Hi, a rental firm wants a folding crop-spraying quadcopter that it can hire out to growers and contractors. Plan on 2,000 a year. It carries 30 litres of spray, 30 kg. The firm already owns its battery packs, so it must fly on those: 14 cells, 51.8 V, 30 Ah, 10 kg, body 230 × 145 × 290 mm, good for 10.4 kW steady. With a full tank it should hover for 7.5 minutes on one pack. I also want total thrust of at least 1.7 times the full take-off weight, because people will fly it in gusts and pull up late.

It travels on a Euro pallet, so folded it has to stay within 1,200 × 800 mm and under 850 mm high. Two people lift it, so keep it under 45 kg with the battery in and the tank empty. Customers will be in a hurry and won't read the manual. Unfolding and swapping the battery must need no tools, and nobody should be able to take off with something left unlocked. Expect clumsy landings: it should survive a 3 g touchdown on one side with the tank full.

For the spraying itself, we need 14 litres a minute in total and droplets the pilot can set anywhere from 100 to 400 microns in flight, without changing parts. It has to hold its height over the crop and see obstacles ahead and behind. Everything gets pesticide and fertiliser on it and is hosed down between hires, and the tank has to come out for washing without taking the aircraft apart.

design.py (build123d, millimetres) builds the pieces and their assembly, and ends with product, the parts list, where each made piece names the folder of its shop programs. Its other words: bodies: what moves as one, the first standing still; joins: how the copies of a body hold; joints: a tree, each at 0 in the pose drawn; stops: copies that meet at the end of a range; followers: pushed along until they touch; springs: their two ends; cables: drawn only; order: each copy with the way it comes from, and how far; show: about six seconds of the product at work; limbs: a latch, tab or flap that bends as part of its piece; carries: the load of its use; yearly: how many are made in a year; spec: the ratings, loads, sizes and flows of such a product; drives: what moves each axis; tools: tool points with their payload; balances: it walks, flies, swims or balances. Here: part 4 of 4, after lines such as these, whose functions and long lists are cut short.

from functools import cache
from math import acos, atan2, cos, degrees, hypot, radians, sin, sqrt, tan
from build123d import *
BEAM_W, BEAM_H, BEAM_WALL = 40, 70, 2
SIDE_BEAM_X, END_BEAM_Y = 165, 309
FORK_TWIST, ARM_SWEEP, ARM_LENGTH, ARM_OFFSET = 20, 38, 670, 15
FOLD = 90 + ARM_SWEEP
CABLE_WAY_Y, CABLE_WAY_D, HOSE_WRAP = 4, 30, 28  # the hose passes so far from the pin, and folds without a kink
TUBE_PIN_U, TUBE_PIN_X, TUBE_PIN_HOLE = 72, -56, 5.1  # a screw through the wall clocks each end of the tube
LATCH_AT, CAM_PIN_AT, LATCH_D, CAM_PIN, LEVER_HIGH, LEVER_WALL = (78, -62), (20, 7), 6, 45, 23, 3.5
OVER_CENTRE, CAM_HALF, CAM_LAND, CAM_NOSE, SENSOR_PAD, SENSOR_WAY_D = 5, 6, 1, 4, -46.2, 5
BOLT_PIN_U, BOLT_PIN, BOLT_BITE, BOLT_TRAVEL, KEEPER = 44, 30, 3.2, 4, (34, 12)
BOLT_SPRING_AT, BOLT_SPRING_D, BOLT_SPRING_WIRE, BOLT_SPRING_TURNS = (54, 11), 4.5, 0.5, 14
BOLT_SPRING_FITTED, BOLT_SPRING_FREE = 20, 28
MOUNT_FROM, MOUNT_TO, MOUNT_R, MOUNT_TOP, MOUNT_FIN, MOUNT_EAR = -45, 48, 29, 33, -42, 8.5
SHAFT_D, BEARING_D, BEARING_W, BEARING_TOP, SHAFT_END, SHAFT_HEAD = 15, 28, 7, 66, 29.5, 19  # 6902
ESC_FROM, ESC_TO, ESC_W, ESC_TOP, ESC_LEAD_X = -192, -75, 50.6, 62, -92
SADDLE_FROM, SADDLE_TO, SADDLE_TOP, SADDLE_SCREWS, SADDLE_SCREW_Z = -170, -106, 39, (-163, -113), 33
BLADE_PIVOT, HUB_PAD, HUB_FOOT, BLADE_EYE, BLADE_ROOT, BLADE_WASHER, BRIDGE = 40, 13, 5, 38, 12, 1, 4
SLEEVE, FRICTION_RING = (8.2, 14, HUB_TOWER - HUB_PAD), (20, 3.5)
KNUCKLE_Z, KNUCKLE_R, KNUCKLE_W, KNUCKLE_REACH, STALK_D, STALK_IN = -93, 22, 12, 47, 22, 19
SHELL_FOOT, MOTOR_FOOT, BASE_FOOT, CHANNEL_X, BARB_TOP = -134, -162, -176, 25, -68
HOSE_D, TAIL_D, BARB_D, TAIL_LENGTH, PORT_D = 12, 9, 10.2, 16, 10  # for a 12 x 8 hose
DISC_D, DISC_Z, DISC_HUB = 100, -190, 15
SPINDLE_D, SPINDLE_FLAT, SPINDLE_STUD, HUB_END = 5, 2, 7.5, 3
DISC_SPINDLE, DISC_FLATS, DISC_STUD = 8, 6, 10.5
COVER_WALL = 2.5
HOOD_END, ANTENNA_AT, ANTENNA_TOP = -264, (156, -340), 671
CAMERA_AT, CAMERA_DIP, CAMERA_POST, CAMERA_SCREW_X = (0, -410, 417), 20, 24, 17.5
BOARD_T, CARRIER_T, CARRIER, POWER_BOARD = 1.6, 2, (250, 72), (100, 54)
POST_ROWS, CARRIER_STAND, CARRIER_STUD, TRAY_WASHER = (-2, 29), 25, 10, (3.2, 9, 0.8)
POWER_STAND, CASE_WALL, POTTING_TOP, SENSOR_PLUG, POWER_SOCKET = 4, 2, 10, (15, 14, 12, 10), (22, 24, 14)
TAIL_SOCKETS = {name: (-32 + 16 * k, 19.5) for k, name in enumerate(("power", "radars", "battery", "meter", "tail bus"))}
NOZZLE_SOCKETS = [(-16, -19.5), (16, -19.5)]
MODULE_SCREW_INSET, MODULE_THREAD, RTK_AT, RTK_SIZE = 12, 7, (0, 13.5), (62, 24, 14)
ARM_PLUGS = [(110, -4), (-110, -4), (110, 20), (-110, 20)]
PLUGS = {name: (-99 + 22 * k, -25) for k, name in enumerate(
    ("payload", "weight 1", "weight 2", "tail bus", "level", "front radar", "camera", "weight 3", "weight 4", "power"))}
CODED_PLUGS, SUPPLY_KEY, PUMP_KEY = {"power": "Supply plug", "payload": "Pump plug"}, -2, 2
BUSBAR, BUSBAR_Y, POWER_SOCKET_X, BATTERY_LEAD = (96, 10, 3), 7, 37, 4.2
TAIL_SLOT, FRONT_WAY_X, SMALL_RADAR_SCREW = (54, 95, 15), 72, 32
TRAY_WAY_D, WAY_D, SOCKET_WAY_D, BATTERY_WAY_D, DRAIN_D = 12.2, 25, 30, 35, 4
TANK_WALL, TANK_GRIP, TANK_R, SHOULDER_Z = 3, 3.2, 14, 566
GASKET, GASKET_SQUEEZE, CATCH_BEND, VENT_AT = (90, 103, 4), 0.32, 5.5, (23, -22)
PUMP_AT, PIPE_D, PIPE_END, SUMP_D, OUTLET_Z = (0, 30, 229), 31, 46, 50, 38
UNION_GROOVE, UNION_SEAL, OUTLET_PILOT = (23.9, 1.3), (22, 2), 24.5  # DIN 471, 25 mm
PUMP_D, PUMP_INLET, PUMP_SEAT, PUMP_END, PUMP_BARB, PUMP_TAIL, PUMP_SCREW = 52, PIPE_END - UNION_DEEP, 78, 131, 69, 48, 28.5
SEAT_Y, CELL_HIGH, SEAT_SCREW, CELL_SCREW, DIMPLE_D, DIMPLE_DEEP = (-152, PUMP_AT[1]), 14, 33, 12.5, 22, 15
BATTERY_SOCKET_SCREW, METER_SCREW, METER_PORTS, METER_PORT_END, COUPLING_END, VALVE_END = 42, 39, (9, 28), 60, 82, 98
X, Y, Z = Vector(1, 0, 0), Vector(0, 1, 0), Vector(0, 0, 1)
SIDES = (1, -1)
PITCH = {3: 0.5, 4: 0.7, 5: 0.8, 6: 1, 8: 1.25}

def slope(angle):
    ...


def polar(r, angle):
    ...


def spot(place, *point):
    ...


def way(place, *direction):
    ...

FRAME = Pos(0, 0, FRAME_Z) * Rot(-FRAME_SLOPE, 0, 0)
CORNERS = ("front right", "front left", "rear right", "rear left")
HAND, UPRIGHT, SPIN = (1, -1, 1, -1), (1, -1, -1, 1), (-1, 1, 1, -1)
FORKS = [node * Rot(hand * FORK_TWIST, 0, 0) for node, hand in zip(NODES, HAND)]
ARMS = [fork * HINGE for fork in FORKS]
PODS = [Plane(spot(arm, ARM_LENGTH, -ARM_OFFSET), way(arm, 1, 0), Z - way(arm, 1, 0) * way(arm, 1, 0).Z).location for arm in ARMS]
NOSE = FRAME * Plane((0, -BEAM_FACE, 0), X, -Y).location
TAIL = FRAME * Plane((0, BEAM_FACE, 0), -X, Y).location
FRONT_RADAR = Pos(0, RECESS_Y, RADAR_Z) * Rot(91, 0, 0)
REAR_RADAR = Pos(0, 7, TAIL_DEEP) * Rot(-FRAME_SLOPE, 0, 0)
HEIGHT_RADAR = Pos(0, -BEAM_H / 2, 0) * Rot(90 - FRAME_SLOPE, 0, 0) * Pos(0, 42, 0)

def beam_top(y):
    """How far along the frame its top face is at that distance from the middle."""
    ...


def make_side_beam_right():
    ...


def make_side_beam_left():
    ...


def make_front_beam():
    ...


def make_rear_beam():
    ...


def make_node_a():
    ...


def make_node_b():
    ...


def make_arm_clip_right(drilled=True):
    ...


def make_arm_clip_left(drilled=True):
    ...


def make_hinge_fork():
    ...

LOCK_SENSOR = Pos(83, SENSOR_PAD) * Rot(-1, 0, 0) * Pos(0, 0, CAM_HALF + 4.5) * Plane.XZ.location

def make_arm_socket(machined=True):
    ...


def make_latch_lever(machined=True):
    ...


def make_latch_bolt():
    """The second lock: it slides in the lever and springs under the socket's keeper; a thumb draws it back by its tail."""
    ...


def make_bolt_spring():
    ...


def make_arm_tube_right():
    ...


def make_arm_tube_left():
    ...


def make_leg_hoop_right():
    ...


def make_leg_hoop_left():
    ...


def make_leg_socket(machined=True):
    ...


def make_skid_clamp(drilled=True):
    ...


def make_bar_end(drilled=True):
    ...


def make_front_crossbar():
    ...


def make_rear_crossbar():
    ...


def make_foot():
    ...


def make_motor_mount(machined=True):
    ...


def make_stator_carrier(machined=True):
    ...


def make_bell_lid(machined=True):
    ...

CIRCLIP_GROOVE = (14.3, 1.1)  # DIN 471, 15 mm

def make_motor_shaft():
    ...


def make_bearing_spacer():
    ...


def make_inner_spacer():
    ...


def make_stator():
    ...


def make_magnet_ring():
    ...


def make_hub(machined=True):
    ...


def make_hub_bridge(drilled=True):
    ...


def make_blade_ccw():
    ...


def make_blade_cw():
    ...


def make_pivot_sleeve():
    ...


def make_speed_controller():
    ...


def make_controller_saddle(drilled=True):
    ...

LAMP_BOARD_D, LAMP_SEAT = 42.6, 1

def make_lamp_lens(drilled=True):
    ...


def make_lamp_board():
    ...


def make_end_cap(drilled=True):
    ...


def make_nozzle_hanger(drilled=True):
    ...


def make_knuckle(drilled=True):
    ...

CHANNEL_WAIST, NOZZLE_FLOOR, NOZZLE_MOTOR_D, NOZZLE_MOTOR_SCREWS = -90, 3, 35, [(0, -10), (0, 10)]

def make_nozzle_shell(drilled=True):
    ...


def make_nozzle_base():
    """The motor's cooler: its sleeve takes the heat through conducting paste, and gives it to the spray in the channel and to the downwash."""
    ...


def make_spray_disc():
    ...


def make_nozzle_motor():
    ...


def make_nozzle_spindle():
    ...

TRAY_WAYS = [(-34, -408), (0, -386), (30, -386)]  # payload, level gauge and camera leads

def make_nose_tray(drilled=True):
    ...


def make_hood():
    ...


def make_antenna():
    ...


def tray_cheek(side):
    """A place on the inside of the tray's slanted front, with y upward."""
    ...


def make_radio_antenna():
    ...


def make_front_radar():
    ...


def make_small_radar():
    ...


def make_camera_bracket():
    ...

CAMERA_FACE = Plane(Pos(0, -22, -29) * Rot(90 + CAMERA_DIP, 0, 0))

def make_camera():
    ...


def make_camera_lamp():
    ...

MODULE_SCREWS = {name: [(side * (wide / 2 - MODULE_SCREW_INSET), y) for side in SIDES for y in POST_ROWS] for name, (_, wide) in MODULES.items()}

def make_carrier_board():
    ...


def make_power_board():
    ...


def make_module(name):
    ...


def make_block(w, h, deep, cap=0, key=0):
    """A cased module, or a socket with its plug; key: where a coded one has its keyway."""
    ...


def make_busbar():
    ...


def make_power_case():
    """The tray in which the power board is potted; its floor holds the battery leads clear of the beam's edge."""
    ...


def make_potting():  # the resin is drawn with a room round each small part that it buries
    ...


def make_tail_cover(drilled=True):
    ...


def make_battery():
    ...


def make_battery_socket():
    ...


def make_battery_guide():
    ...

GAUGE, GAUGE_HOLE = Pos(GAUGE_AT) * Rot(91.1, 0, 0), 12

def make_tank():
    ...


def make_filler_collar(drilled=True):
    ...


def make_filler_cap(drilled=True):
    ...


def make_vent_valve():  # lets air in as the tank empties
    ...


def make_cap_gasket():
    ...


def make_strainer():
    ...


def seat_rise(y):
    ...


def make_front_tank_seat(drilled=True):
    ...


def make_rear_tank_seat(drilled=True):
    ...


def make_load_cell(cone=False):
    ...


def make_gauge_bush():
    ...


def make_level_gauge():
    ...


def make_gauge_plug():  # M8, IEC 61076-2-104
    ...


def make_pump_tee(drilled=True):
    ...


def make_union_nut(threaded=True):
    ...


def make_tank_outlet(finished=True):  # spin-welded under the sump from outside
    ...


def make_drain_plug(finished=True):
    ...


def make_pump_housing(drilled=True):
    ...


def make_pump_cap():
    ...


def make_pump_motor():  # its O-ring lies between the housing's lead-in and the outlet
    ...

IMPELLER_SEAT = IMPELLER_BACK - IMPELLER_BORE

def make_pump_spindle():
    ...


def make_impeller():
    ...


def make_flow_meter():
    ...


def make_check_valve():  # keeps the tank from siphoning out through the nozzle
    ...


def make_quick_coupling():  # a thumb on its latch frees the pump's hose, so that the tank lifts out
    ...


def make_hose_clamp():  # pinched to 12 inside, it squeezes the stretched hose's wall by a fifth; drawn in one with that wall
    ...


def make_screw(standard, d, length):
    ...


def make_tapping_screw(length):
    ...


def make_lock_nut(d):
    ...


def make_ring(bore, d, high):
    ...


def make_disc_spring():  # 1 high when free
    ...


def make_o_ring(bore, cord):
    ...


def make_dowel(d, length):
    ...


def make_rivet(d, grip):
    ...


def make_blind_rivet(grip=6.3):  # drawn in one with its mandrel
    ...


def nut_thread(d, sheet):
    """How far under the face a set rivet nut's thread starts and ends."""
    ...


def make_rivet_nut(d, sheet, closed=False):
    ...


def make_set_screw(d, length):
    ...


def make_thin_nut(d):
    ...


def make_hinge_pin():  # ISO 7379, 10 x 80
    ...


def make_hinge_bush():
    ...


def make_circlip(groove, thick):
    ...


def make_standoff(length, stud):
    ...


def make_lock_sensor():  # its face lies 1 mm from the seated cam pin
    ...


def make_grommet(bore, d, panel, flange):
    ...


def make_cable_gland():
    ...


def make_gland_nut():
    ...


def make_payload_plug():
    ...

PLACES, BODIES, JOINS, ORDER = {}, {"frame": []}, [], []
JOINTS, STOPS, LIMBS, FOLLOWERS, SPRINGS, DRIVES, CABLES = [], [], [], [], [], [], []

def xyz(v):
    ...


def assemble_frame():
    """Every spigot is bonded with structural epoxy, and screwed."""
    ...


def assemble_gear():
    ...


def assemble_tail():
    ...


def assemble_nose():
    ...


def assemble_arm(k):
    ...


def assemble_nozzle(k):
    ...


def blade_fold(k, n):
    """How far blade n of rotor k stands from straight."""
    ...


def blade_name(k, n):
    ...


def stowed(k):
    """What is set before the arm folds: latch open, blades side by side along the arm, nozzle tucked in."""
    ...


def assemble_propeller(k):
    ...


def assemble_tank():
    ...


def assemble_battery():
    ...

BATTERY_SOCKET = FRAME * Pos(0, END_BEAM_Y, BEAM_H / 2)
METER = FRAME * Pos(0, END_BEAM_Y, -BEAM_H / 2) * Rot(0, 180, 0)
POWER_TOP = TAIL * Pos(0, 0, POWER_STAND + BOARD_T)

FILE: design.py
CARRIER_TOP = NOSE * Pos(0, 0, COVER_WALL + TRAY_WASHER[2] + CARRIER_STAND + CARRIER_T)
RADIO_ANTENNAS = [tray_cheek(side) for side in SIDES]
PUMPS = [Plane(PUMP_AT, Y, X * side).location for side in SIDES]
PAYLOAD_PLUG = Plane((-58, -404, 406), z_dir=(-28, 8, -48)).location

assemble_frame()
assemble_gear()
assemble_tail()
for corner in range(4):
    assemble_arm(corner)
for corner in (2, 3):
    assemble_nozzle(corner)
assemble_nose()
assemble_tank()
for corner in range(4):
    assemble_propeller(corner)
assemble_battery()


# Cables and hoses
# 51.8 V, 190 A in hover, 570 A peak: battery > socket > two 8 AWG leads a pole > busbars > a 10 AWG pair to each
#   speed controller (120 A, 150 A peak) > three 12 AWG phases to each stator
# 51.8 V, a fuse each on the power board: F1, 3 A > nose lead > carrier board > power module, and nothing else;
#   F2, 3 A > the nose lead's second pair > payload plug > both pump motors (0.6 A each); F3 and F4, 15 A > each nozzle motor (10 A)
# 12 V, 1 A: power module > flight controller, receiver, RTK.  12 V, 0.25 A: each front speed controller's lamp output > lamp board
# 12 V, 1 A behind a 2 A fuse: front radar, camera, level gauge, lock sensors; by the tail bus > both small radars, flow meter
# 5 V, 60 mA: carrier board > load cells
# Flight CAN: speed controllers, RTK, receiver.  Payload CAN: pumps, front radar; by the tail bus > nozzles, flow meter, small radars, battery (through its latch's switch)
# The drives are sensorless and have no brakes; the battery's switch cuts them all.
# Leads are threaded with their contacts crimped on, which then latch into the plugs; the phases are soldered and sleeved.
# Spray, 8 L/min a side at 0.6 bar: tank > tee > pump > quick coupling > flow meter > check valve > hose through the rear arm > nozzle channel > disc
# Each hose goes right over its barbed tail, under its clamp; it is drawn up to the tail's tip

def cable(d, *corners, finish="black rubber"):
    """A lead through (body before, point, body after) corners, each rounded to a little over three diameters."""
    runs = [b[1] - a[1] for a, b in zip(corners, corners[1:])]
    need = [0, *[3.3 * d * slope(a.get_angle(b) / 2) for a, b in zip(runs, runs[1:])], 0]
    through = []
    for k, run in enumerate(runs):
        along, share = run.normalized(), min(1, (run.length - 1) / (need[k] + need[k + 1] + 1e-6))
        through += [[corners[k + n][2 - 2 * n], xyz(corners[k + n][1] + along * sign * need[k + n] * share), xyz(along)] for n, sign in ((0, 1), (1, -1))]
    CABLES.append({"d": d, "finish": finish, "through": through})


def via(place, *points, body="frame"):
    return [(body, spot(place, *point), body) for point in points]


def in_tube(k, phase):
    """Two and a half loose turns in the arm's tube, which pay out the 45 mm that folding takes."""
    turns = [(520 - 39 * n, *polar(19.5, phase + 90 * (n - 10))) for n in range(11)]
    return via(ARMS[k] * Pos(0, -ARM_OFFSET), *turns, body=f"{CORNERS[k]} arm")


def round_pin(k, v, z):
    """The corner that opens out round the hinge pin as the arm folds: it is entered on the arm and left on the frame."""
    return [(f"{CORNERS[k]} arm", spot(ARMS[k], 0, v, z), "frame")]


def through_hinge(k, y, z, deep):
    """From inside the arm's tube, past the hinge pin and through the fork's flange into the node."""
    v = y + 1 - HOSE_WRAP
    return via(ARMS[k], (60, v + 2, z), body=f"{CORNERS[k]} arm") + round_pin(k, v, z) + via(ARMS[k], (-17, v, z)) + via(FORKS[k], (-deep, y, z))


def to_nose(side, lane, plug):
    """From the front node along the front beam, out of its top, and over the carrier board to a plug."""
    a, b = polar(7.5, 60 * lane) if lane else (0, 0)
    x, y, over = side * (FRONT_WAY_X + b), a - END_BEAM_Y, 73 + a
    return (via(FRAME, (side * (152 - a), y, b), (x, y, b), (x, y, over))
            + via(CARRIER_TOP, (plug[0], over - 6, 42), (*plug, 42), (*plug, 22)))


def wire_arm(k):
    arm, side, rear = f"{CORNERS[k]} arm", HAND[k], k > 1
    for y in (-5, 0, 5):
        cable(4.5, *via(PODS[k], (-63, y, 39.5), (-47, y, 47.5), body=arm))
    for pole, colour in ((-2.8, "red"), (2.8, "black")):
        z = pole + (7 if rear else -7)
        along_side = [] if rear else via(FRAME, (side * 163, -170, 8 + pole), (side * 160, 170, 8 + pole))
        cable(5.5, *via(PODS[k], (ESC_LEAD_X + 4, pole, 25), (ESC_LEAD_X - 6, pole, 0), body=arm), *in_tube(k, 135 - 4 * pole), *through_hinge(k, 5 + pole, 9, 26 - pole),
              *along_side, *via(FRAME, (side * (140 if rear else 158), END_BEAM_Y + 3, z if rear else 8 + pole), (side * 94, END_BEAM_Y + 2, z)),
              *via(POWER_TOP, (-side * 63, z, 10), (-side * (POWER_SOCKET_X + 11), z, 10)), finish=f"{colour} rubber")
    along_side = via(FRAME, (side * 166, 170, -14), (side * 160, -200, -14)) if rear else []
    cable(4, *via(PODS[k], (ESC_LEAD_X - 3, 6, 25), (ESC_LEAD_X - 11, 9, 8), body=arm), *in_tube(k, 235), *through_hinge(k, 8, -9, 24), *along_side,
          *to_nose(side, 1 + rear, ARM_PLUGS[k]))
    along_side = via(FRAME, (side * 170, 170, -10), (side * 165, -200, -10)) if rear else []
    slack = via(ARMS[k], (70, -48, 12), (TUBE_PIN_U, -63, 14.5), (TUBE_PIN_U, -63, 0), (TUBE_PIN_U, -30, 0), (150, -30, -8), (150, -6, 0), body=arm)
    cable(2, *via(ARMS[k] * LOCK_SENSOR, (-5, 0, 2), body=arm), *slack, *through_hinge(k, 11.5, 4.5, 20), *along_side, *to_nose(side, 3 + rear, ARM_PLUGS[k]))
    if not rear:
        return cable(3, *via(PODS[k], (ESC_LEAD_X - 4, -5, 25), (ESC_LEAD_X + 2, -10, 0), (MOUNT_TO + LAMP_SEAT - BOARD_T, 0, 0), body=arm))
    nozzle, place, (x, y) = f"{CORNERS[k]} nozzle", PODS[k] * Pos(0, 0, KNUCKLE_Z), NOZZLE_SOCKETS[k - 2]
    cable(5, *via(place, (0, 0, MOTOR_FOOT + 46), (0, 0, -58), (0, -46, -58), body=nozzle),
          *via(PODS[k], (62, -20, -105), (72, -10, -65), (60, -7, -32), (46, -7, 0), (-105, -12, 0), body=arm), *in_tube(k, 325), *through_hinge(k, 3, -9.5, 26),
          *via(FRAME, (side * 140, END_BEAM_Y - 4, -12), (side * 84, END_BEAM_Y - 4, -11)), *via(POWER_TOP, (-side * 68, -11, 42), (x, y + 5, 42), (x, y, 22)))
    loop = VALVE_END + 75  # it hangs low enough to pay out the 65 mm that folding takes
    cable(HOSE_D, *via(place, (CHANNEL_X, 0, BARB_TOP), (CHANNEL_X, 0, BARB_TOP + 14), body=nozzle),
          *via(PODS[k], (52, 4, -96), (57, 4, 13), (-40, 6, 13), (-90, 11, -11), (-160, 0, 0), (-540, 0, 0), body=arm),
          *via(ARMS[k], (50, 2 - HOSE_WRAP, 0), body=arm), *round_pin(k, -HOSE_WRAP, 0), *via(ARMS[k], (-11, -HOSE_WRAP, 0)),
          *via(FRAME, (side * 121, 268, 4), (side * 126, 256, -BEAM_H / 2 - loop)),
          *via(METER, (-side * METER_PORTS[1], 0, loop), (-side * METER_PORTS[1], 0, VALVE_END)), finish="white plastic")


def wire_body():
    for n, (side, pump) in enumerate(zip(SIDES, PUMPS)):
        cable(HOSE_D, *via(pump, (PUMP_TAIL, 0, PUMP_BARB), (110, 0, PUMP_BARB)), *via(METER, (-side * METER_PORTS[0], 0, 125), (-side * METER_PORTS[0], 0, COUPLING_END)), finish="white plastic")
        for x in (-BUSBAR_Y, BUSBAR_Y):
            cable(7, *via(FRAME, (x, END_BEAM_Y - 5 + 3.5 * side, BEAM_H / 2), (x, END_BEAM_Y - 5 + 3.5 * side, side * BUSBAR_Y)), *via(TAIL, (-x, side * BUSBAR_Y, POWER_STAND)),
                  finish="red rubber" if side < 0 else "black rubber")
        cable(2.5, *via(Pos(side * ANTENNA_AT[0], ANTENNA_AT[1]), (0, 0, ANTENNA_TOP - COVER_WALL - 56), (0, 0, 596)), *via(CARRIER_TOP, (side * 15, 48, 7), (side * 15, RTK_AT[1] + RTK_SIZE[1] / 2, 7)))
        cable(2, *via(RADIO_ANTENNAS[n], (0, 0, 3), (0, 0, 14)), *via(CARRIER_TOP, (side * 30, 54, 50), (side * 10, 54, -7), (side * 10, 36, -7)))
        for lane, y in enumerate(SEAT_Y):
            seat = Pos(spot(FRAME, side * SIDE_BEAM_X, beam_top(y), BEAM_H / 2))
            cable(2.5, *via(seat, (0, 0, seat_rise(y)), (0, 0, -16 - 3 * lane)), *via(FRAME, (side * 152, -200, 19 - 3 * lane)),
                  *to_nose(side, 5 + lane, PLUGS[f"weight {3 - 2 * n + lane}"]))
        x, y = TAIL_SOCKETS[("power", "tail bus")[n]]
        cable(4, *via(POWER_TOP, (x, y, 22), (x, y, 38), (-side * 55, 0, 36)), *via(FRAME, (side * 74, END_BEAM_Y - 10, 0), (side * 150, END_BEAM_Y - 10, -10), (side * 151, -200, -16)),
              *to_nose(side, 0, PLUGS[("power", "tail bus")[n]]))
    for name, start in (("radars", via(TAIL * REAR_RADAR, (0, 0, 0), (0, 0, -15))), ("radars", via(TAIL * HEIGHT_RADAR, (0, 0, 0), (0, 0, -15))),
                        ("battery", via(BATTERY_SOCKET, (0, 9, 0), (0, 9, -22)) + via(TAIL, (-60, 10, -11), (-60, 10, 40))),
                        ("meter", via(METER, (0, 0, 0), (0, 0, -24)) + via(TAIL, (62, -11, -14), (62, -11, 40)))):
        cable(3, *start, *via(POWER_TOP, (*TAIL_SOCKETS[name], 36), (*TAIL_SOCKETS[name], 22)))
    plug = lambda name: via(CARRIER_TOP, (*PLUGS[name], 22), (*PLUGS[name], 42))
    gland = lambda n: via(Pos(*TRAY_WAYS[n]), (0, 0, 478), (0, 0, 427))
    cable(3, *plug("front radar"), *via(FRONT_RADAR, (0, 20, -12), (0, 20, 0)))
    cable(4, *plug("camera"), *gland(2), *via(Pos(CAMERA_AT) * CAMERA_FACE.location, (TRAY_WAYS[2][0], 5, -36)))
    cable(4, *plug("level"), *gland(1), *via(GAUGE, (0, 30, 17), (0, 16, 17)))
    cable(6, *plug("payload"), *gland(0), *via(PAYLOAD_PLUG, (0, 0, -12), (0, 0, 0), body="payload plug"))
    cable(5, *via(PAYLOAD_PLUG, (0, 0, 66), (0, 0, 85), body="payload plug"), *via(Pos(), (-138, -270, 292)), *via(PUMPS[1], (0, 0, PUMP_END + 20), (0, 0, PUMP_END)))
    cable(5, *via(PAYLOAD_PLUG, (0, 0, 66), (0, 0, 80), body="payload plug"), *via(Pos(), (-126, -270, 296), (-100, -25, 245), (90, -25, 234), (158, -25, 228)),
          *via(PUMPS[0], (0, 6, PUMP_END + 29), (0, 0, PUMP_END)))


for corner in range(4):
    wire_arm(corner)
wire_body()


def placed(name, piece):
    return [place * piece for place in PLACES[name]]


if __name__ == "__main__":
    assembly = Compound(children=[
        *placed("Side beam right", make_side_beam_right()),  # Side beam right
        *placed("Side beam left", make_side_beam_left()),  # Side beam left
        *placed("Front beam", make_front_beam()),  # Front beam
        *placed("Rear beam", make_rear_beam()),  # Rear beam
        *placed("Node A", make_node_a()),  # Node A
        *placed("Node B", make_node_b()),  # Node B
        *placed("Hinge fork", make_hinge_fork()),  # Hinge fork
        *placed("Arm clip right", make_arm_clip_right()),  # Arm clip right
        *placed("Arm clip left", make_arm_clip_left()),  # Arm clip left
        *placed("Arm socket", make_arm_socket()),  # Arm socket
        *placed("Latch lever", make_latch_lever()),  # Latch lever
        *placed("Latch bolt", make_latch_bolt()),  # Latch bolt
        *placed("Leg socket", make_leg_socket()),  # Leg socket
        *placed("Leg hoop right", make_leg_hoop_right()),  # Leg hoop right
        *placed("Leg hoop left", make_leg_hoop_left()),  # Leg hoop left
        *placed("Foot", make_foot()),  # Foot
        *placed("Front crossbar", make_front_crossbar()),  # Front crossbar
        *placed("Rear crossbar", make_rear_crossbar()),  # Rear crossbar
        *placed("Bar end", make_bar_end()),  # Bar end
        *placed("Skid clamp", make_skid_clamp()),  # Skid clamp
        *placed("Motor mount", make_motor_mount()),  # Motor mount
        *placed("Stator carrier", make_stator_carrier()),  # Stator carrier
        *placed("Bearing spacer", make_bearing_spacer()),  # Bearing spacer
        *placed("Inner spacer", make_inner_spacer()),  # Inner spacer
        *placed("Bell lid", make_bell_lid()),  # Bell lid
        *placed("Motor shaft", make_motor_shaft()),  # Motor shaft
        *placed("Hub", make_hub()),  # Hub
        *placed("Hub bridge", make_hub_bridge()),  # Hub bridge
        *placed("Pivot sleeve", make_pivot_sleeve()),  # Pivot sleeve
        *placed("Blade CCW", make_blade_ccw()),  # Blade CCW
        *placed("Blade CW", make_blade_cw()),  # Blade CW
        *placed("Controller saddle", make_controller_saddle()),  # Controller saddle
        *placed("Lamp lens", make_lamp_lens()),  # Lamp lens
        *placed("Lamp board", make_lamp_board()),  # Lamp board
        *placed("End cap", make_end_cap()),  # End cap
        *placed("Nozzle hanger", make_nozzle_hanger()),  # Nozzle hanger
        *placed("Knuckle", make_knuckle()),  # Knuckle
        *placed("Nozzle shell", make_nozzle_shell()),  # Nozzle shell
        *placed("Nozzle base", make_nozzle_base()),  # Nozzle base
        *placed("Spray disc", make_spray_disc()),  # Spray disc
        *placed("Nose tray", make_nose_tray()),  # Nose tray
        *placed("Hood", make_hood()),  # Hood
        *placed("Camera bracket", make_camera_bracket()),  # Camera bracket
        *placed("Carrier board", make_carrier_board()),  # Carrier board
        *placed("Power board", make_power_board()),  # Power board
        *placed("Busbar", make_busbar()),  # Busbar
        *placed("Power case", make_power_case()),  # Power case
        *placed("Tail cover", make_tail_cover()),  # Tail cover
        *placed("Battery guide", make_battery_guide()),  # Battery guide
        *placed("Front tank seat", make_front_tank_seat()),  # Front tank seat
        *placed("Rear tank seat", make_rear_tank_seat()),  # Rear tank seat
        *placed("Tank", make_tank()),  # Tank
        *placed("Filler collar", make_filler_collar()),  # Filler collar
        *placed("Filler cap", make_filler_cap()),  # Filler cap
        *placed("Cap gasket", make_cap_gasket()),  # Cap gasket
        *placed("Strainer", make_strainer()),  # Strainer
        *placed("Tank outlet", make_tank_outlet()),  # Tank outlet
        *placed("Pump tee", make_pump_tee()),  # Pump tee
        *placed("Union nut", make_union_nut()),  # Union nut
        *placed("Drain plug", make_drain_plug()),  # Drain plug
        *placed("Pump housing", make_pump_housing()),  # Pump housing
        *placed("Pump cap", make_pump_cap()),  # Pump cap
        *placed("Impeller", make_impeller()),  # Impeller
        *placed("Arm tube right", make_arm_tube_right()),  # Arm tube right
        *placed("Arm tube left", make_arm_tube_left()),  # Arm tube left
        *placed("Hinge pin", make_hinge_pin()),  # Hinge pin
        *placed("Hinge bush", make_hinge_bush()),  # Hinge bush
        *placed("Lock sensor", make_lock_sensor()),  # Lock sensor
        *placed("Cam pin", make_dowel(LATCH_D, CAM_PIN)),  # Cam pin
        *placed("Cap pin", make_dowel(3, 40)),  # Cap pin
        *placed("Bolt rivet", make_rivet(3, 20.2)),  # Bolt rivet
        *placed("Bolt pin", make_dowel(3, BOLT_PIN)),  # Bolt pin
        *placed("Bolt spring", make_bolt_spring()),  # Bolt spring
        *placed("Stator", make_stator()),  # Stator
        *placed("Magnet ring", make_magnet_ring()),  # Magnet ring
        *placed("Bearing outer ring", make_ring(19.7, BEARING_D, BEARING_W)),  # Bearing outer ring
        *placed("Bearing inner ring", make_ring(SHAFT_D, 19.2, BEARING_W)),  # Bearing inner ring
        *placed("Circlip", make_circlip(CIRCLIP_GROOVE[0], 1)),  # Circlip
        *placed("Union circlip", make_circlip(UNION_GROOVE[0], 1.2)),  # Union circlip
        *placed("Speed controller", make_speed_controller()),  # Speed controller
        *placed("Blade washer", make_ring(SLEEVE[1] + 0.2, 30, BLADE_WASHER)),  # Blade washer
        *placed("Friction ring", make_o_ring(*FRICTION_RING)),  # Friction ring
        *placed("Nozzle motor", make_nozzle_motor()),  # Nozzle motor
        *placed("Nozzle spindle", make_nozzle_spindle()),  # Nozzle spindle
        *placed("Pump motor", make_pump_motor()),  # Pump motor
        *placed("Pump spindle", make_pump_spindle()),  # Pump spindle
        *placed("Channel seal", make_o_ring(8, 1.5)),  # Channel seal
        *placed("Pipe seal", make_o_ring(26, 2.5)),  # Pipe seal
        *placed("Union seal", make_o_ring(*UNION_SEAL)),  # Union seal
        *placed("Pump seal", make_o_ring(38.3, 2)),  # Pump seal
        *placed("Flow meter", make_flow_meter()),  # Flow meter
        *placed("Level gauge", make_level_gauge()),  # Level gauge
        *placed("Gauge plug", make_gauge_plug()),  # Gauge plug
        *placed("Gauge bush", make_gauge_bush()),  # Gauge bush
        *placed("Vent valve", make_vent_valve()),  # Vent valve
        *placed("Check valve", make_check_valve()),  # Check valve
        *placed("Quick coupling", make_quick_coupling()),  # Quick coupling
        *placed("Hose clamp", make_hose_clamp()),  # Hose clamp
        *placed("Rivet nut M3", make_rivet_nut(3, BEAM_WALL)),  # Rivet nut M3
        *placed("Rivet nut M4", make_rivet_nut(4, BEAM_WALL)),  # Rivet nut M4
        *placed("Closed rivet nut", make_rivet_nut(3, TANK_GRIP, closed=True)),  # Closed rivet nut
        *placed("Blind rivet", make_blind_rivet()),  # Blind rivet
        *placed("Set screw M6x12", make_set_screw(6, 12)),  # Set screw M6x12
        *placed("Thin nut M6", make_thin_nut(6)),  # Thin nut M6
        *placed("Locating load cell", make_load_cell(cone=True)),  # Locating load cell
        *placed("Load cell", make_load_cell()),  # Load cell
        *placed("Battery", make_battery()),  # Battery
        *placed("Battery socket", make_battery_socket()),  # Battery socket
        *placed("Arm power socket", make_block(*POWER_SOCKET)),  # Arm power socket
        *placed("Potting", make_potting()),  # Potting
        *placed("Flight controller", make_module("Flight controller")),  # Flight controller
        *placed("Receiver", make_module("Receiver")),  # Receiver
        *placed("Power module", make_module("Power module")),  # Power module
        *placed("RTK module", make_block(*RTK_SIZE)),  # RTK module
        *placed("Arm plug", make_block(24, 20, 12, 12)),  # Arm plug
        *placed("Sensor plug", make_block(*SENSOR_PLUG)),  # Sensor plug
        *placed("Supply plug", make_block(*SENSOR_PLUG, SUPPLY_KEY)),  # Supply plug
        *placed("Pump plug", make_block(*SENSOR_PLUG, PUMP_KEY)),  # Pump plug
        *placed("Nozzle plug", make_block(*SENSOR_PLUG)),  # Nozzle plug
        *placed("Antenna", make_antenna()),  # Antenna
        *placed("Radio antenna", make_radio_antenna()),  # Radio antenna
        *placed("Front radar", make_front_radar()),  # Front radar
        *placed("Small radar", make_small_radar()),  # Small radar
        *placed("Camera", make_camera()),  # Camera
        *placed("Camera lamp", make_camera_lamp()),  # Camera lamp
        *placed("Payload plug", make_payload_plug()),  # Payload plug
        *placed("Cable gland", make_cable_gland()),  # Cable gland
        *placed("Gland nut", make_gland_nut()),  # Gland nut
        *placed("Beam grommet", make_grommet(19, WAY_D, BEAM_WALL, 31)),  # Beam grommet
        *placed("Hinge sleeve", make_ring(27, CABLE_WAY_D - 0.1, 22)),  # Hinge sleeve
        *placed("Lead sleeve", make_ring(2.5, SENSOR_WAY_D - 0.1, 10)),  # Lead sleeve
        *placed("Long standoff", make_standoff(CARRIER_STAND, CARRIER_STUD)),  # Long standoff
        *placed("Tapping screw", make_tapping_screw(9.5)),  # Tapping screw
        *placed("Washer M6", make_ring(6.4, 12, 1.6)),  # Washer M6
        *placed("Large washer M3", make_ring(*TRAY_WASHER)),  # Large washer M3
        *placed("Disc spring", make_disc_spring()),  # Disc spring
        *placed("Wave washer", make_ring(6.4, 12, 0.5)),  # Wave washer
        *placed("Button screw M3x8", make_screw("ISO7380", 3, 8)),  # Button screw M3x8
        *placed("Button screw M3x10", make_screw("ISO7380", 3, 10)),  # Button screw M3x10
        *placed("Button screw M3x12", make_screw("ISO7380", 3, 12)),  # Button screw M3x12
        *placed("Button screw M3x30", make_screw("ISO7380", 3, 30)),  # Button screw M3x30
        *placed("Button screw M4x10", make_screw("ISO7380", 4, 10)),  # Button screw M4x10
        *placed("Button screw M4x12", make_screw("ISO7380", 4, 12)),  # Button screw M4x12
        *placed("Button screw M4x16", make_screw("ISO7380", 4, 16)),  # Button screw M4x16
        *placed("Button screw M5x8", make_screw("ISO7380", 5, 8)),  # Button screw M5x8
        *placed("Button screw M5x10", make_screw("ISO7380", 5, 10)),  # Button screw M5x10
        *placed("Button screw M5x30", make_screw("ISO7380", 5, 30)),  # Button screw M5x30
        *placed("Button screw M5x45", make_screw("ISO7380", 5, 45)),  # Button screw M5x45
        *placed("Button screw M6x35", make_screw("ISO7380", 6, 35)),  # Button screw M6x35
        *placed("Button screw M6x70", make_screw("ISO7380", 6, 70)),  # Button screw M6x70
        *placed("Cap screw M3x6", make_screw("ISO4762", 3, 6)),  # Cap screw M3x6
        *placed("Cap screw M4x10", make_screw("ISO4762", 4, 10)),  # Cap screw M4x10
        *placed("Cap screw M4x14", make_screw("ISO4762", 4, 14)),  # Cap screw M4x14
        *placed("Cap screw M4x16", make_screw("ISO4762", 4, 16)),  # Cap screw M4x16
        *placed("Cap screw M5x12", make_screw("ISO4762", 5, 12)),  # Cap screw M5x12
        *placed("Cap screw M5x16", make_screw("ISO4762", 5, 16)),  # Cap screw M5x16
        *placed("Cap screw M6x20", make_screw("ISO4762", 6, 20)),  # Cap screw M6x20
        *placed("Cap screw M8x30", make_screw("ISO4762", 8, 30)),  # Cap screw M8x30
        *placed("Lock nut M3", make_lock_nut(3)),  # Lock nut M3
        *placed("Lock nut M5", make_lock_nut(5)),  # Lock nut M5
        *placed("Lock nut M6", make_lock_nut(6)),  # Lock nut M6
        *placed("Lock nut M8", make_lock_nut(8)),  # Lock nut M8
    ])


def made(folder, material, finish, **more):
    return {"folder": folder, "material": material, "finish": finish, **more}


def bought(name, material, finish, grams, **more):
    return {"bought": name, "material": material, "finish": finish, "grams": grams, **more}


def arms_at(angle):
    return {f"{corner} arm": angle for corner in CORNERS}


def thread(male, d, pitch, start, run):
    return {"male": male, "d": d, "pitch": pitch, "from": xyz(start), "to": xyz(Vector(start) + run)}


def module_threads(name):
    return [thread(False, 3, PITCH[3], at, Z * -MODULE_THREAD) for at in MODULE_SCREWS[name]]


def rivet_nut(name, d, sheet, grams):
    start, end = nut_thread(d, sheet)
    return bought(name, "stainless steel 304", STEEL, grams, set=True, threads=[thread(False, d, PITCH[d], Z * -start, Z * (start - end))])


AL, CAST, WETTED = "aluminium 6061-T6", "aluminium A380", "PP-GF30"
NYLON = "PA6-GF30"
MOTOR_BEARING = "sealed ball bearing 6902-2RS C3, 15 x 28 x 7"  # the wider clearance allows for a press fit on both rings
ANODISED, PAINTED, BLACK, RUBBER, STEEL = "black anodised", "#17181a paint", "#17181a plastic", "black rubber", "stainless steel"
ARM_TUBE = "carbon fibre tube 50 x 46 x 684, 3K twill, ends ground over an insulating glass ply, routed for the leads (22) and three pins (5.1)"
MOTOR = "frameless brushless outrunner motor 11115, 95 KV, 52 V 2600 W, 7350 W peak"
NOZZLE_MOTOR, PUMP_MOTOR = "sealed brushless motor 35 x 46 with CAN driver, 52 V 500 W, 11500 rpm", "sealed brushless motor 45 x 58 with CAN driver, 52 V 30 W, 8000 rpm"
STOWED = {joint: angle for k in range(4) for joint, angle in stowed(k).items()}
SPREAD = {blade_name(k, n): -blade_fold(k, n) for k in range(4) for n in (0, 1)}
BOLTS = {f"{corner} bolt": BOLT_TRAVEL for corner in CORNERS}
SPRAYING = {**{f"{corner} rotor": 1440 * spin for corner, spin in zip(CORNERS, SPIN)},
            "rear right disc": 2880, "rear left disc": 2880, "right pump": -2880, "left pump": -2880}
THRUST = [{"on": "Motor mount-1", "newtons": 333, "way": xyz(way(PODS[0], Z)), "at": xyz(spot(PODS[0], 0, 0, MOUNT_TOP))}]
FLOWS = ([{"of": "water", "bar": 1, "in": xyz(Vector(PUMP_AT) + Z * OUTLET_Z), "out": xyz(spot(pump, PUMP_TAIL - 2, 0, PUMP_BARB)), "bore": 5} for pump in PUMPS]
         + [{"of": "water", "bar": 1, "in": xyz(spot(nozzle, CHANNEL_X, 0, BARB_TOP - 2)), "out": xyz(spot(nozzle, CHANNEL_X, 0, BASE_FOOT + 2)), "bore": 5}
            for nozzle in PLACES["Nozzle shell"]])

product = {
    "name": "Folding crop-spraying quadcopter, 30 L",
    "yearly": 2000,
    "pieces": {
        "Side beam right": made("side_beam_right", AL, ANODISED),
        "Side beam left": made("side_beam_left", AL, ANODISED),
        "Front beam": made("front_beam", AL, ANODISED),
        "Rear beam": made("rear_beam", AL, ANODISED),
        "Node A": made("node_a", AL, ANODISED),
        "Node B": made("node_b", AL, ANODISED),
        "Hinge fork": made("hinge_fork", AL, ANODISED),
        "Arm clip right": made("arm_clip_right", "acetal (POM)", BLACK),

        "Arm clip left": made("arm_clip_left", "acetal (POM)", BLACK),
        "Arm socket": made("arm_socket", CAST, PAINTED),
        "Latch lever": made("latch_lever", CAST, PAINTED),
        "Latch bolt": made("latch_bolt", NYLON, BLACK),
        "Leg socket": made("leg_socket", CAST, PAINTED),
        "Leg hoop right": made("leg_hoop_right", AL, PAINTED),
        "Leg hoop left": made("leg_hoop_left", AL, PAINTED),
        "Foot": made("foot", "rubber EPDM", RUBBER),
        "Front crossbar": made("front_crossbar", AL, PAINTED),
        "Rear crossbar": made("rear_crossbar", AL, PAINTED),
        "Bar end": made("bar_end", NYLON, BLACK),
        "Skid clamp": made("skid_clamp", NYLON, BLACK),
        "Motor mount": made("motor_mount", CAST, PAINTED),
        "Stator carrier": made("stator_carrier", CAST, PAINTED),
        "Bearing spacer": made("bearing_spacer", AL, "aluminium"),
        "Inner spacer": made("inner_spacer", AL, "aluminium"),
        "Bell lid": made("bell_lid", CAST, "#3c3f44 paint"),
        "Motor shaft": made("motor_shaft", "stainless steel 420", "stainless steel"),
        "Hub": made("hub", AL, ANODISED),
        "Hub bridge": made("hub_bridge", CAST, PAINTED),
        "Pivot sleeve": made("pivot_sleeve", "stainless steel 303", STEEL),
        "Blade CCW": made("blade_ccw", NYLON, "#565b63 plastic"),
        "Blade CW": made("blade_cw", NYLON, "#565b63 plastic"),
        "Controller saddle": made("controller_saddle", NYLON, BLACK),
        "Lamp lens": made("lamp_lens", "PC", "clear"),
        "Lamp board": made("lamp_board", "FR4", "#e6dfa8 plastic"),
        "End cap": made("end_cap", NYLON, BLACK),
        "Nozzle hanger": made("nozzle_hanger", NYLON, BLACK),
        "Knuckle": made("knuckle", CAST, PAINTED),
        "Nozzle shell": made("nozzle_shell", WETTED, BLACK),
        "Nozzle base": made("nozzle_base", CAST, PAINTED),
        "Spray disc": made("spray_disc", "acetal (POM)", "#70767e plastic"),
        "Nose tray": made("nose_tray", "PC-ABS", "#4a4b50 plastic"),
        "Hood": made("hood", "PC-ABS", "#8f93a3 paint"),
        "Camera bracket": made("camera_bracket", NYLON, BLACK),
        "Carrier board": made("carrier_board", "FR4", "green plastic"),
        "Power board": made("power_board", "FR4", "green plastic"),
        "Busbar": made("busbar", "copper", "copper"),
        "Power case": made("power_case", "PC-ABS V0", BLACK),
        "Tail cover": made("tail_cover", "PC-ABS V0", "#4a4b50 plastic"),
        "Battery guide": made("battery_guide", NYLON, BLACK),
        "Front tank seat": made("front_tank_seat", NYLON, BLACK),
        "Rear tank seat": made("rear_tank_seat", NYLON, BLACK),
        "Tank": made("tank", "HDPE", "#e4eeee plastic"),
        "Filler collar": made("filler_collar", WETTED, BLACK),
        "Filler cap": made("filler_cap", "PP", "#34363a plastic"),
        "Cap gasket": made("cap_gasket", "foam", RUBBER),
        "Strainer": made("strainer", "PP", "white plastic"),
        "Tank outlet": made("tank_outlet", "HDPE", "#e4eeee plastic"),
        "Pump tee": made("pump_tee", WETTED, BLACK),
        "Union nut": made("union_nut", WETTED, BLACK),
        "Drain plug": made("drain_plug", WETTED, BLACK),
        "Pump housing": made("pump_housing", WETTED, BLACK),
        "Pump cap": made("pump_cap", WETTED, BLACK),
        "Impeller": made("impeller", WETTED, BLACK),
        "Arm tube right": bought(f"{ARM_TUBE}, right hand", "carbon fibre", "#26282c plastic", 320),
        "Arm tube left": bought(f"{ARM_TUBE}, left hand", "carbon fibre", "#26282c plastic", 320),
        "Hinge pin": bought("shoulder screw 10 x 80, M8, ISO 7379, 12.9, zinc flake", "alloy steel 42CrMo4", "zinc steel", 62, threads=[thread(True, 8, 1.25, (0, 0, 0), Z * -13)]),
        "Hinge bush": bought("flanged plain bush 10 x 12 x 10, flange 18, plastic", "filled pa6 with solid lubricant", "dark grey plastic", 0.71),
        "Lock sensor": bought("potted flat inductive sensor for steel only, flush, range 2 mm, 12 V 0.1 W", "PBT-GF30", BLACK, 4),
        "Cam pin": bought("hardened dowel pin 6 m6 x 45, stainless C1, ISO 8734", "stainless steel 420", STEEL, 10),
        "Cap pin": bought("grooved pin 3 x 40, stainless, ISO 8745", "stainless steel 303", STEEL, 2.2),
        "Bolt rivet": {"bought": "RIVET 3x20.2", "finish": STEEL},
        "Bolt pin": bought("grooved pin 3 x 30, stainless, blackened, ISO 8745", "stainless steel 303", "blackened steel", 1.7),
        "Bolt spring": bought(f"compression spring {BOLT_SPRING_WIRE} x {BOLT_SPRING_D}, free length {BOLT_SPRING_FREE}, {BOLT_SPRING_TURNS} turns", "stainless spring steel 301", STEEL, 0.3),
        "Stator": bought(MOTOR, "copper on silicon steel", "copper", 600),
        "Magnet ring": bought(MOTOR, "steel and NdFeB", PAINTED, 235),
        "Bearing outer ring": bought(MOTOR_BEARING, "bearing steel 100Cr6", STEEL, 11),
        "Bearing inner ring": bought(MOTOR_BEARING, "bearing steel 100Cr6", STEEL, 6),
        "Circlip": bought("shaft circlip DIN 471 15 x 1, groove 14.3 x 1.1", "stainless spring steel 301", STEEL, 0.7, flexible=True),
        "Union circlip": bought("shaft circlip DIN 471 25 x 1.2, groove 23.9 x 1.3", "stainless spring steel 301", STEEL, 1.9, flexible=True),
        "Speed controller": bought("potted FOC speed controller, 14S, 120 A, 150 A peak, CAN, current-limited 12 V lamp output", "aluminium", ANODISED, 380, threads=[thread(False, 3, 0.5, (x, side * ESC_W / 2, SADDLE_SCREW_Z), Y * -7 * side) for x in SADDLE_SCREWS for side in SIDES]),
        "Blade washer": bought("PTFE washer 14.2 x 30 x 1", "PTFE", BLACK, 1.3),
        "Friction ring": {"bought": "ORING 20x3.5", "material": "rubber EPDM"},
        "Nozzle motor": bought(NOZZLE_MOTOR, "aluminium", ANODISED, 150, threads=[thread(False, 3, 0.5, (*at, MOTOR_FOOT), Z * 6) for at in NOZZLE_MOTOR_SCREWS]),
        "Nozzle spindle": bought(NOZZLE_MOTOR, "stainless steel 316", STEEL, 26, threads=[thread(True, 5, 0.8, Z * (DISC_Z + HUB_END), Z * -DISC_STUD)]),
        "Pump motor": bought(PUMP_MOTOR, "stainless steel 316", STEEL, 190),
        "Pump spindle": bought(PUMP_MOTOR, "stainless steel 316", STEEL, 10, threads=[thread(True, 3, 0.5, Z * IMPELLER_SEAT, Z * -SPINDLE_STUD)]),
        "Channel seal": {"bought": "ORING 8x1.5", "material": "rubber FKM"},
        "Pipe seal": {"bought": "ORING 26x2.5", "material": "rubber FKM"},
        "Union seal": {"bought": "ORING 22x2", "material": "rubber FKM"},
        "Pump seal": {"bought": "ORING 38.3x2", "material": "rubber FKM"},
        "Flow meter": bought("ultrasonic flow meter, two channels, 12 V 0.5 W", "PP", BLACK, 130),
        "Level gauge": bought("push-in liquid level sensor with barbed stem and M8 socket, 12 V 0.1 W", "PP", "#59654a plastic", 6, threads=[thread(True, 8, 1, Z * 6, Z * 6)]),
        "Gauge plug": bought("sealed M8 cable plug, angled, 3-way", "PA6", BLACK, 4, threads=[thread(False, 8, 1, Z * 6, Z * 6)]),
        "Gauge bush": bought("top-hat sealing bush 12 x 8 for a 3 mm wall", "rubber FKM", RUBBER, 1.2),
        "Vent valve": bought("umbrella valve 14 mm for a 3 mm hole, opens at 5 mbar", "rubber FKM", RUBBER, 0.4),
        "Check valve": bought("push-in check valve 10 mm with hose tail, FKM seat, opens at 0.15 bar", "PP", BLACK, 10),
        "Quick coupling": bought("quick coupling 10 mm with thumb latch, shut-off, FKM seal and 8 mm hose tail", "acetal (POM)", BLACK, 8),
        "Hose clamp": bought("stepless ear hose clamp 13.3 x 7, closes to 10.8", "stainless steel 304", STEEL, 2, set=True),
        "Rivet nut M3": rivet_nut("blind rivet nut M3, small countersunk head, sheet 0.5-2, stainless", 3, BEAM_WALL, 0.7),
        "Rivet nut M4": rivet_nut("blind rivet nut M4, small countersunk head, sheet 0.5-3, stainless", 4, BEAM_WALL, 1.1),
        "Closed rivet nut": rivet_nut("blind rivet nut M3, closed end, small countersunk head, sheet 2-3.5, stainless", 3, TANK_GRIP, 1.2),
        "Blind rivet": bought("blind rivet 4 x 10, dome, aluminium, grip 5 to 6.5", "aluminium AlMg3.5", "aluminium", 0.8, set=True),
        "Set screw M6x12": {"bought": "ISO4026 M6x12", "finish": STEEL},
        "Thin nut M6": {"bought": "ISO4035 M6", "finish": STEEL},
        "Locating load cell": bought("compression load cell 50 kg with load plate and centring cone", "aluminium", "aluminium", 23),
        "Load cell": bought("compression load cell 50 kg with load plate", "aluminium", "aluminium", 22),
        "Battery": bought("lithium battery pack 14S 51.8 V 30 Ah with protection, thermistor, fuse and switch", "PC-ABS", "#3a3c40 plastic", 10000),
        "Battery socket": bought("blade battery socket 60 V 300 A, 600 A for 10 s, with floating contacts, data contacts, latch and sealed two-pole latch switch that opens the data lines", "PBT-GF30 V0", BLACK, 135),
        "Arm power socket": bought("sealed twin power socket with four single-pole 10 mm plugs, 60 V 2 x 150 A", "PA6 V0", "#e0a820 plastic", 30),
        "Potting": bought("two-part polyurethane potting resin, UL 94 V-0", "polyurethane resin", BLACK, 35),
        "Flight controller": bought("sealed flight controller module with damped IMU, two CAN ports, barometer and compass, 12 V 4 W", "aluminium", ANODISED, 90, threads=module_threads("Flight controller")),
        "Receiver": bought("sealed radio receiver module, 12 V 3 W", "aluminium", ANODISED, 60, threads=module_threads("Receiver")),
        "Power module": bought("sealed DC-DC module 80 V to 12 V 100 W", "aluminium", ANODISED, 100, threads=module_threads("Power module")),
        "RTK module": bought("RTK positioning module, 12 V 2 W", "aluminium", ANODISED, 55),
        "Arm plug": bought("sealed 8-way board socket with plug, crimp contacts", "PA6", "#3d9bd8 plastic", 12),
        "Sensor plug": bought("sealed 4-way board socket with plug, 60 V 5 A, crimp contacts", "PA6", "#e0a820 plastic", 6),
        "Supply plug": bought("sealed 4-way board socket with plug, key coding B, 60 V 5 A, crimp contacts", "PA6", "#e0a820 plastic", 6),
        "Pump plug": bought("sealed 4-way board socket with plug, key coding C, 60 V 5 A, crimp contacts", "PA6", "#e0a820 plastic", 6),
        "Nozzle plug": bought("sealed 2 + 2-way board socket with plug, 60 V 15 A, crimp contacts", "PA6", "#3d9bd8 plastic", 7),
        "Antenna": bought("helical GNSS antenna", "ABS", BLACK, 20),
        "Radio antenna": bought("self-adhesive flat dipole antenna, 2.4 GHz, with coaxial lead", "FR4", BLACK, 2),
        "Front radar": bought("obstacle radar module, 12 V 4 W", "PC", "#25282d plastic", 170),
        "Small radar": bought("range radar module, 12 V 2 W", "PC", BLACK, 60),
        "Camera": bought("FPV camera bar, 12 V 3 W", "aluminium", ANODISED, 140, threads=[thread(False, 3, 0.5, (side * CAMERA_SCREW_X, 0, 0), Z * -7) for side in SIDES]),
        "Camera lamp": bought("collimator lens 19 mm", "acrylic", "#dfe3d0 plastic", 1),
        "Payload plug": bought("sealed inline cable plug, 6-way", "PA6", BLACK, 14),
        "Cable gland": {"bought": "GLAND M12", "finish": BLACK},
        "Gland nut": bought("gland locknut M12 x 1.5, nylon", "PA6", BLACK, 1, threads=[thread(False, 12, 1.5, (0, 0, 0), Z * 5)]),
        "Beam grommet": bought("rubber grommet for a 25 mm hole, 25 x 19, 2 mm panel", "rubber EPDM", RUBBER, 2.8, flexible=True),
        "Hinge sleeve": bought("rubber tube 27 x 30, cut 22 long", "rubber EPDM", RUBBER, 4),
        "Lead sleeve": bought("rubber tube 2.5 x 5, cut 10 long", "rubber EPDM", RUBBER, 0.2),
        "Long standoff": bought("male-female hexagon standoff M3 x 25 + 10, 5.5 across flats, stainless", "stainless steel 303", STEEL, 5, threads=[thread(True, 3, 0.5, (0, 0, 0), Z * -CARRIER_STUD), thread(False, 3, 0.5, Z * CARRIER_STAND, Z * -6)]),
        "Tapping screw": {"bought": "TAPPING 2.9x9.5", "finish": STEEL},
        "Washer M6": {"bought": "ISO7089 M6", "finish": STEEL},
        "Large washer M3": bought("large washer ISO 7093 M3, 3.2 x 9 x 0.8, stainless", "stainless steel 304", STEEL, 0.35),
        "Disc spring": bought("disc spring DIN 2093 A, 12.5 x 6.2 x 0.7, 660 N", "stainless spring steel 301", STEEL, 0.5, flexible=True),
        "Wave washer": {"bought": "DIN137 M6", "finish": STEEL},
        "Button screw M3x8": {"bought": "ISO7380 M3x8", "finish": STEEL},
        "Button screw M3x10": {"bought": "ISO7380 M3x10", "finish": STEEL},
        "Button screw M3x12": {"bought": "ISO7380 M3x12", "finish": STEEL},
        "Button screw M3x30": {"bought": "ISO7380 M3x30", "finish": STEEL},
        "Button screw M4x10": {"bought": "ISO7380 M4x10", "finish": STEEL},
        "Button screw M4x12": {"bought": "ISO7380 M4x12", "finish": STEEL},
        "Button screw M4x16": {"bought": "ISO7380 M4x16", "finish": STEEL},
        "Button screw M5x8": {"bought": "ISO7380 M5x8", "finish": STEEL},
        "Button screw M5x10": {"bought": "ISO7380 M5x10", "finish": STEEL},
        "Button screw M5x30": {"bought": "ISO7380 M5x30", "finish": STEEL},
        "Button screw M5x45": {"bought": "ISO7380 M5x45", "finish": STEEL},
        "Button screw M6x35": {"bought": "ISO7380 M6x35", "finish": STEEL},
        "Button screw M6x70": {"bought": "ISO7380 M6x70", "finish": STEEL},
        "Cap screw M3x6": {"bought": "ISO4762 M3x6", "finish": STEEL},
        "Cap screw M4x10": {"bought": "ISO4762 M4x10", "finish": STEEL},
        "Cap screw M4x14": {"bought": "ISO4762 M4x14", "finish": STEEL},
        "Cap screw M4x16": {"bought": "ISO4762 M4x16", "finish": STEEL},
        "Cap screw M5x12": {"bought": "ISO4762 M5x12", "finish": STEEL},
        "Cap screw M5x16": {"bought": "ISO4762 M5x16", "finish": STEEL},
        "Cap screw M6x20": {"bought": "ISO4762 M6x20", "finish": STEEL},
        "Cap screw M8x30": {"bought": "ISO4762 M8x30", "finish": STEEL},
        "Lock nut M3": {"bought": "ISO10511 M3", "finish": STEEL},
        "Lock nut M5": {"bought": "ISO7040 M5", "finish": STEEL},
        "Lock nut M6": {"bought": "ISO7040 M6", "finish": STEEL},
        "Lock nut M8": {"bought": "ISO7040 M8", "finish": STEEL},
    },
    "bodies": BODIES,
    "joins": JOINS,
    "joints": JOINTS,
    "stops": STOPS,
    "limbs": LIMBS,
    "followers": FOLLOWERS,
    "springs": SPRINGS,
    "drives": DRIVES,
    "cables": CABLES,
    "order": ORDER,
    "balances": True,
    "tools": [{"on": "Tank-1", "at": [0, -85, 490], "payload_kg": 30}],
    "carries": [{"on": ["Tank-1"], "newtons": 300}],
    "show": [{"move": BOLTS, "seconds": 0.1}, {"move": STOWED, "seconds": 0.5}, {"move": arms_at(FOLD), "seconds": 1},
             {"move": {**arms_at(0), "right cap catch": CATCH_BEND}, "seconds": 1},
             {"move": {**dict.fromkeys(STOWED, 0), **BOLTS, **SPREAD, "right cap": 90}, "seconds": 1},
             {"move": {**dict.fromkeys(BOLTS, 0), "right cap": 0}, "seconds": 0.5},
             {"move": {"right cap catch": 0}, "seconds": 0.1}, {"light": True, "seconds": 0.2}, {"move": SPRAYING, "seconds": 3, "steady": True}],
    # The covers only shed spray: modules and plugs are sealed, the power board is potted, and the other boards are varnished
    "spec": {"grams": 40000, "size": [None, None, 752], "volts": 51.8, "watts": 10400, "run_hours": 0.125, "flows": FLOWS, "loads": THRUST},
}
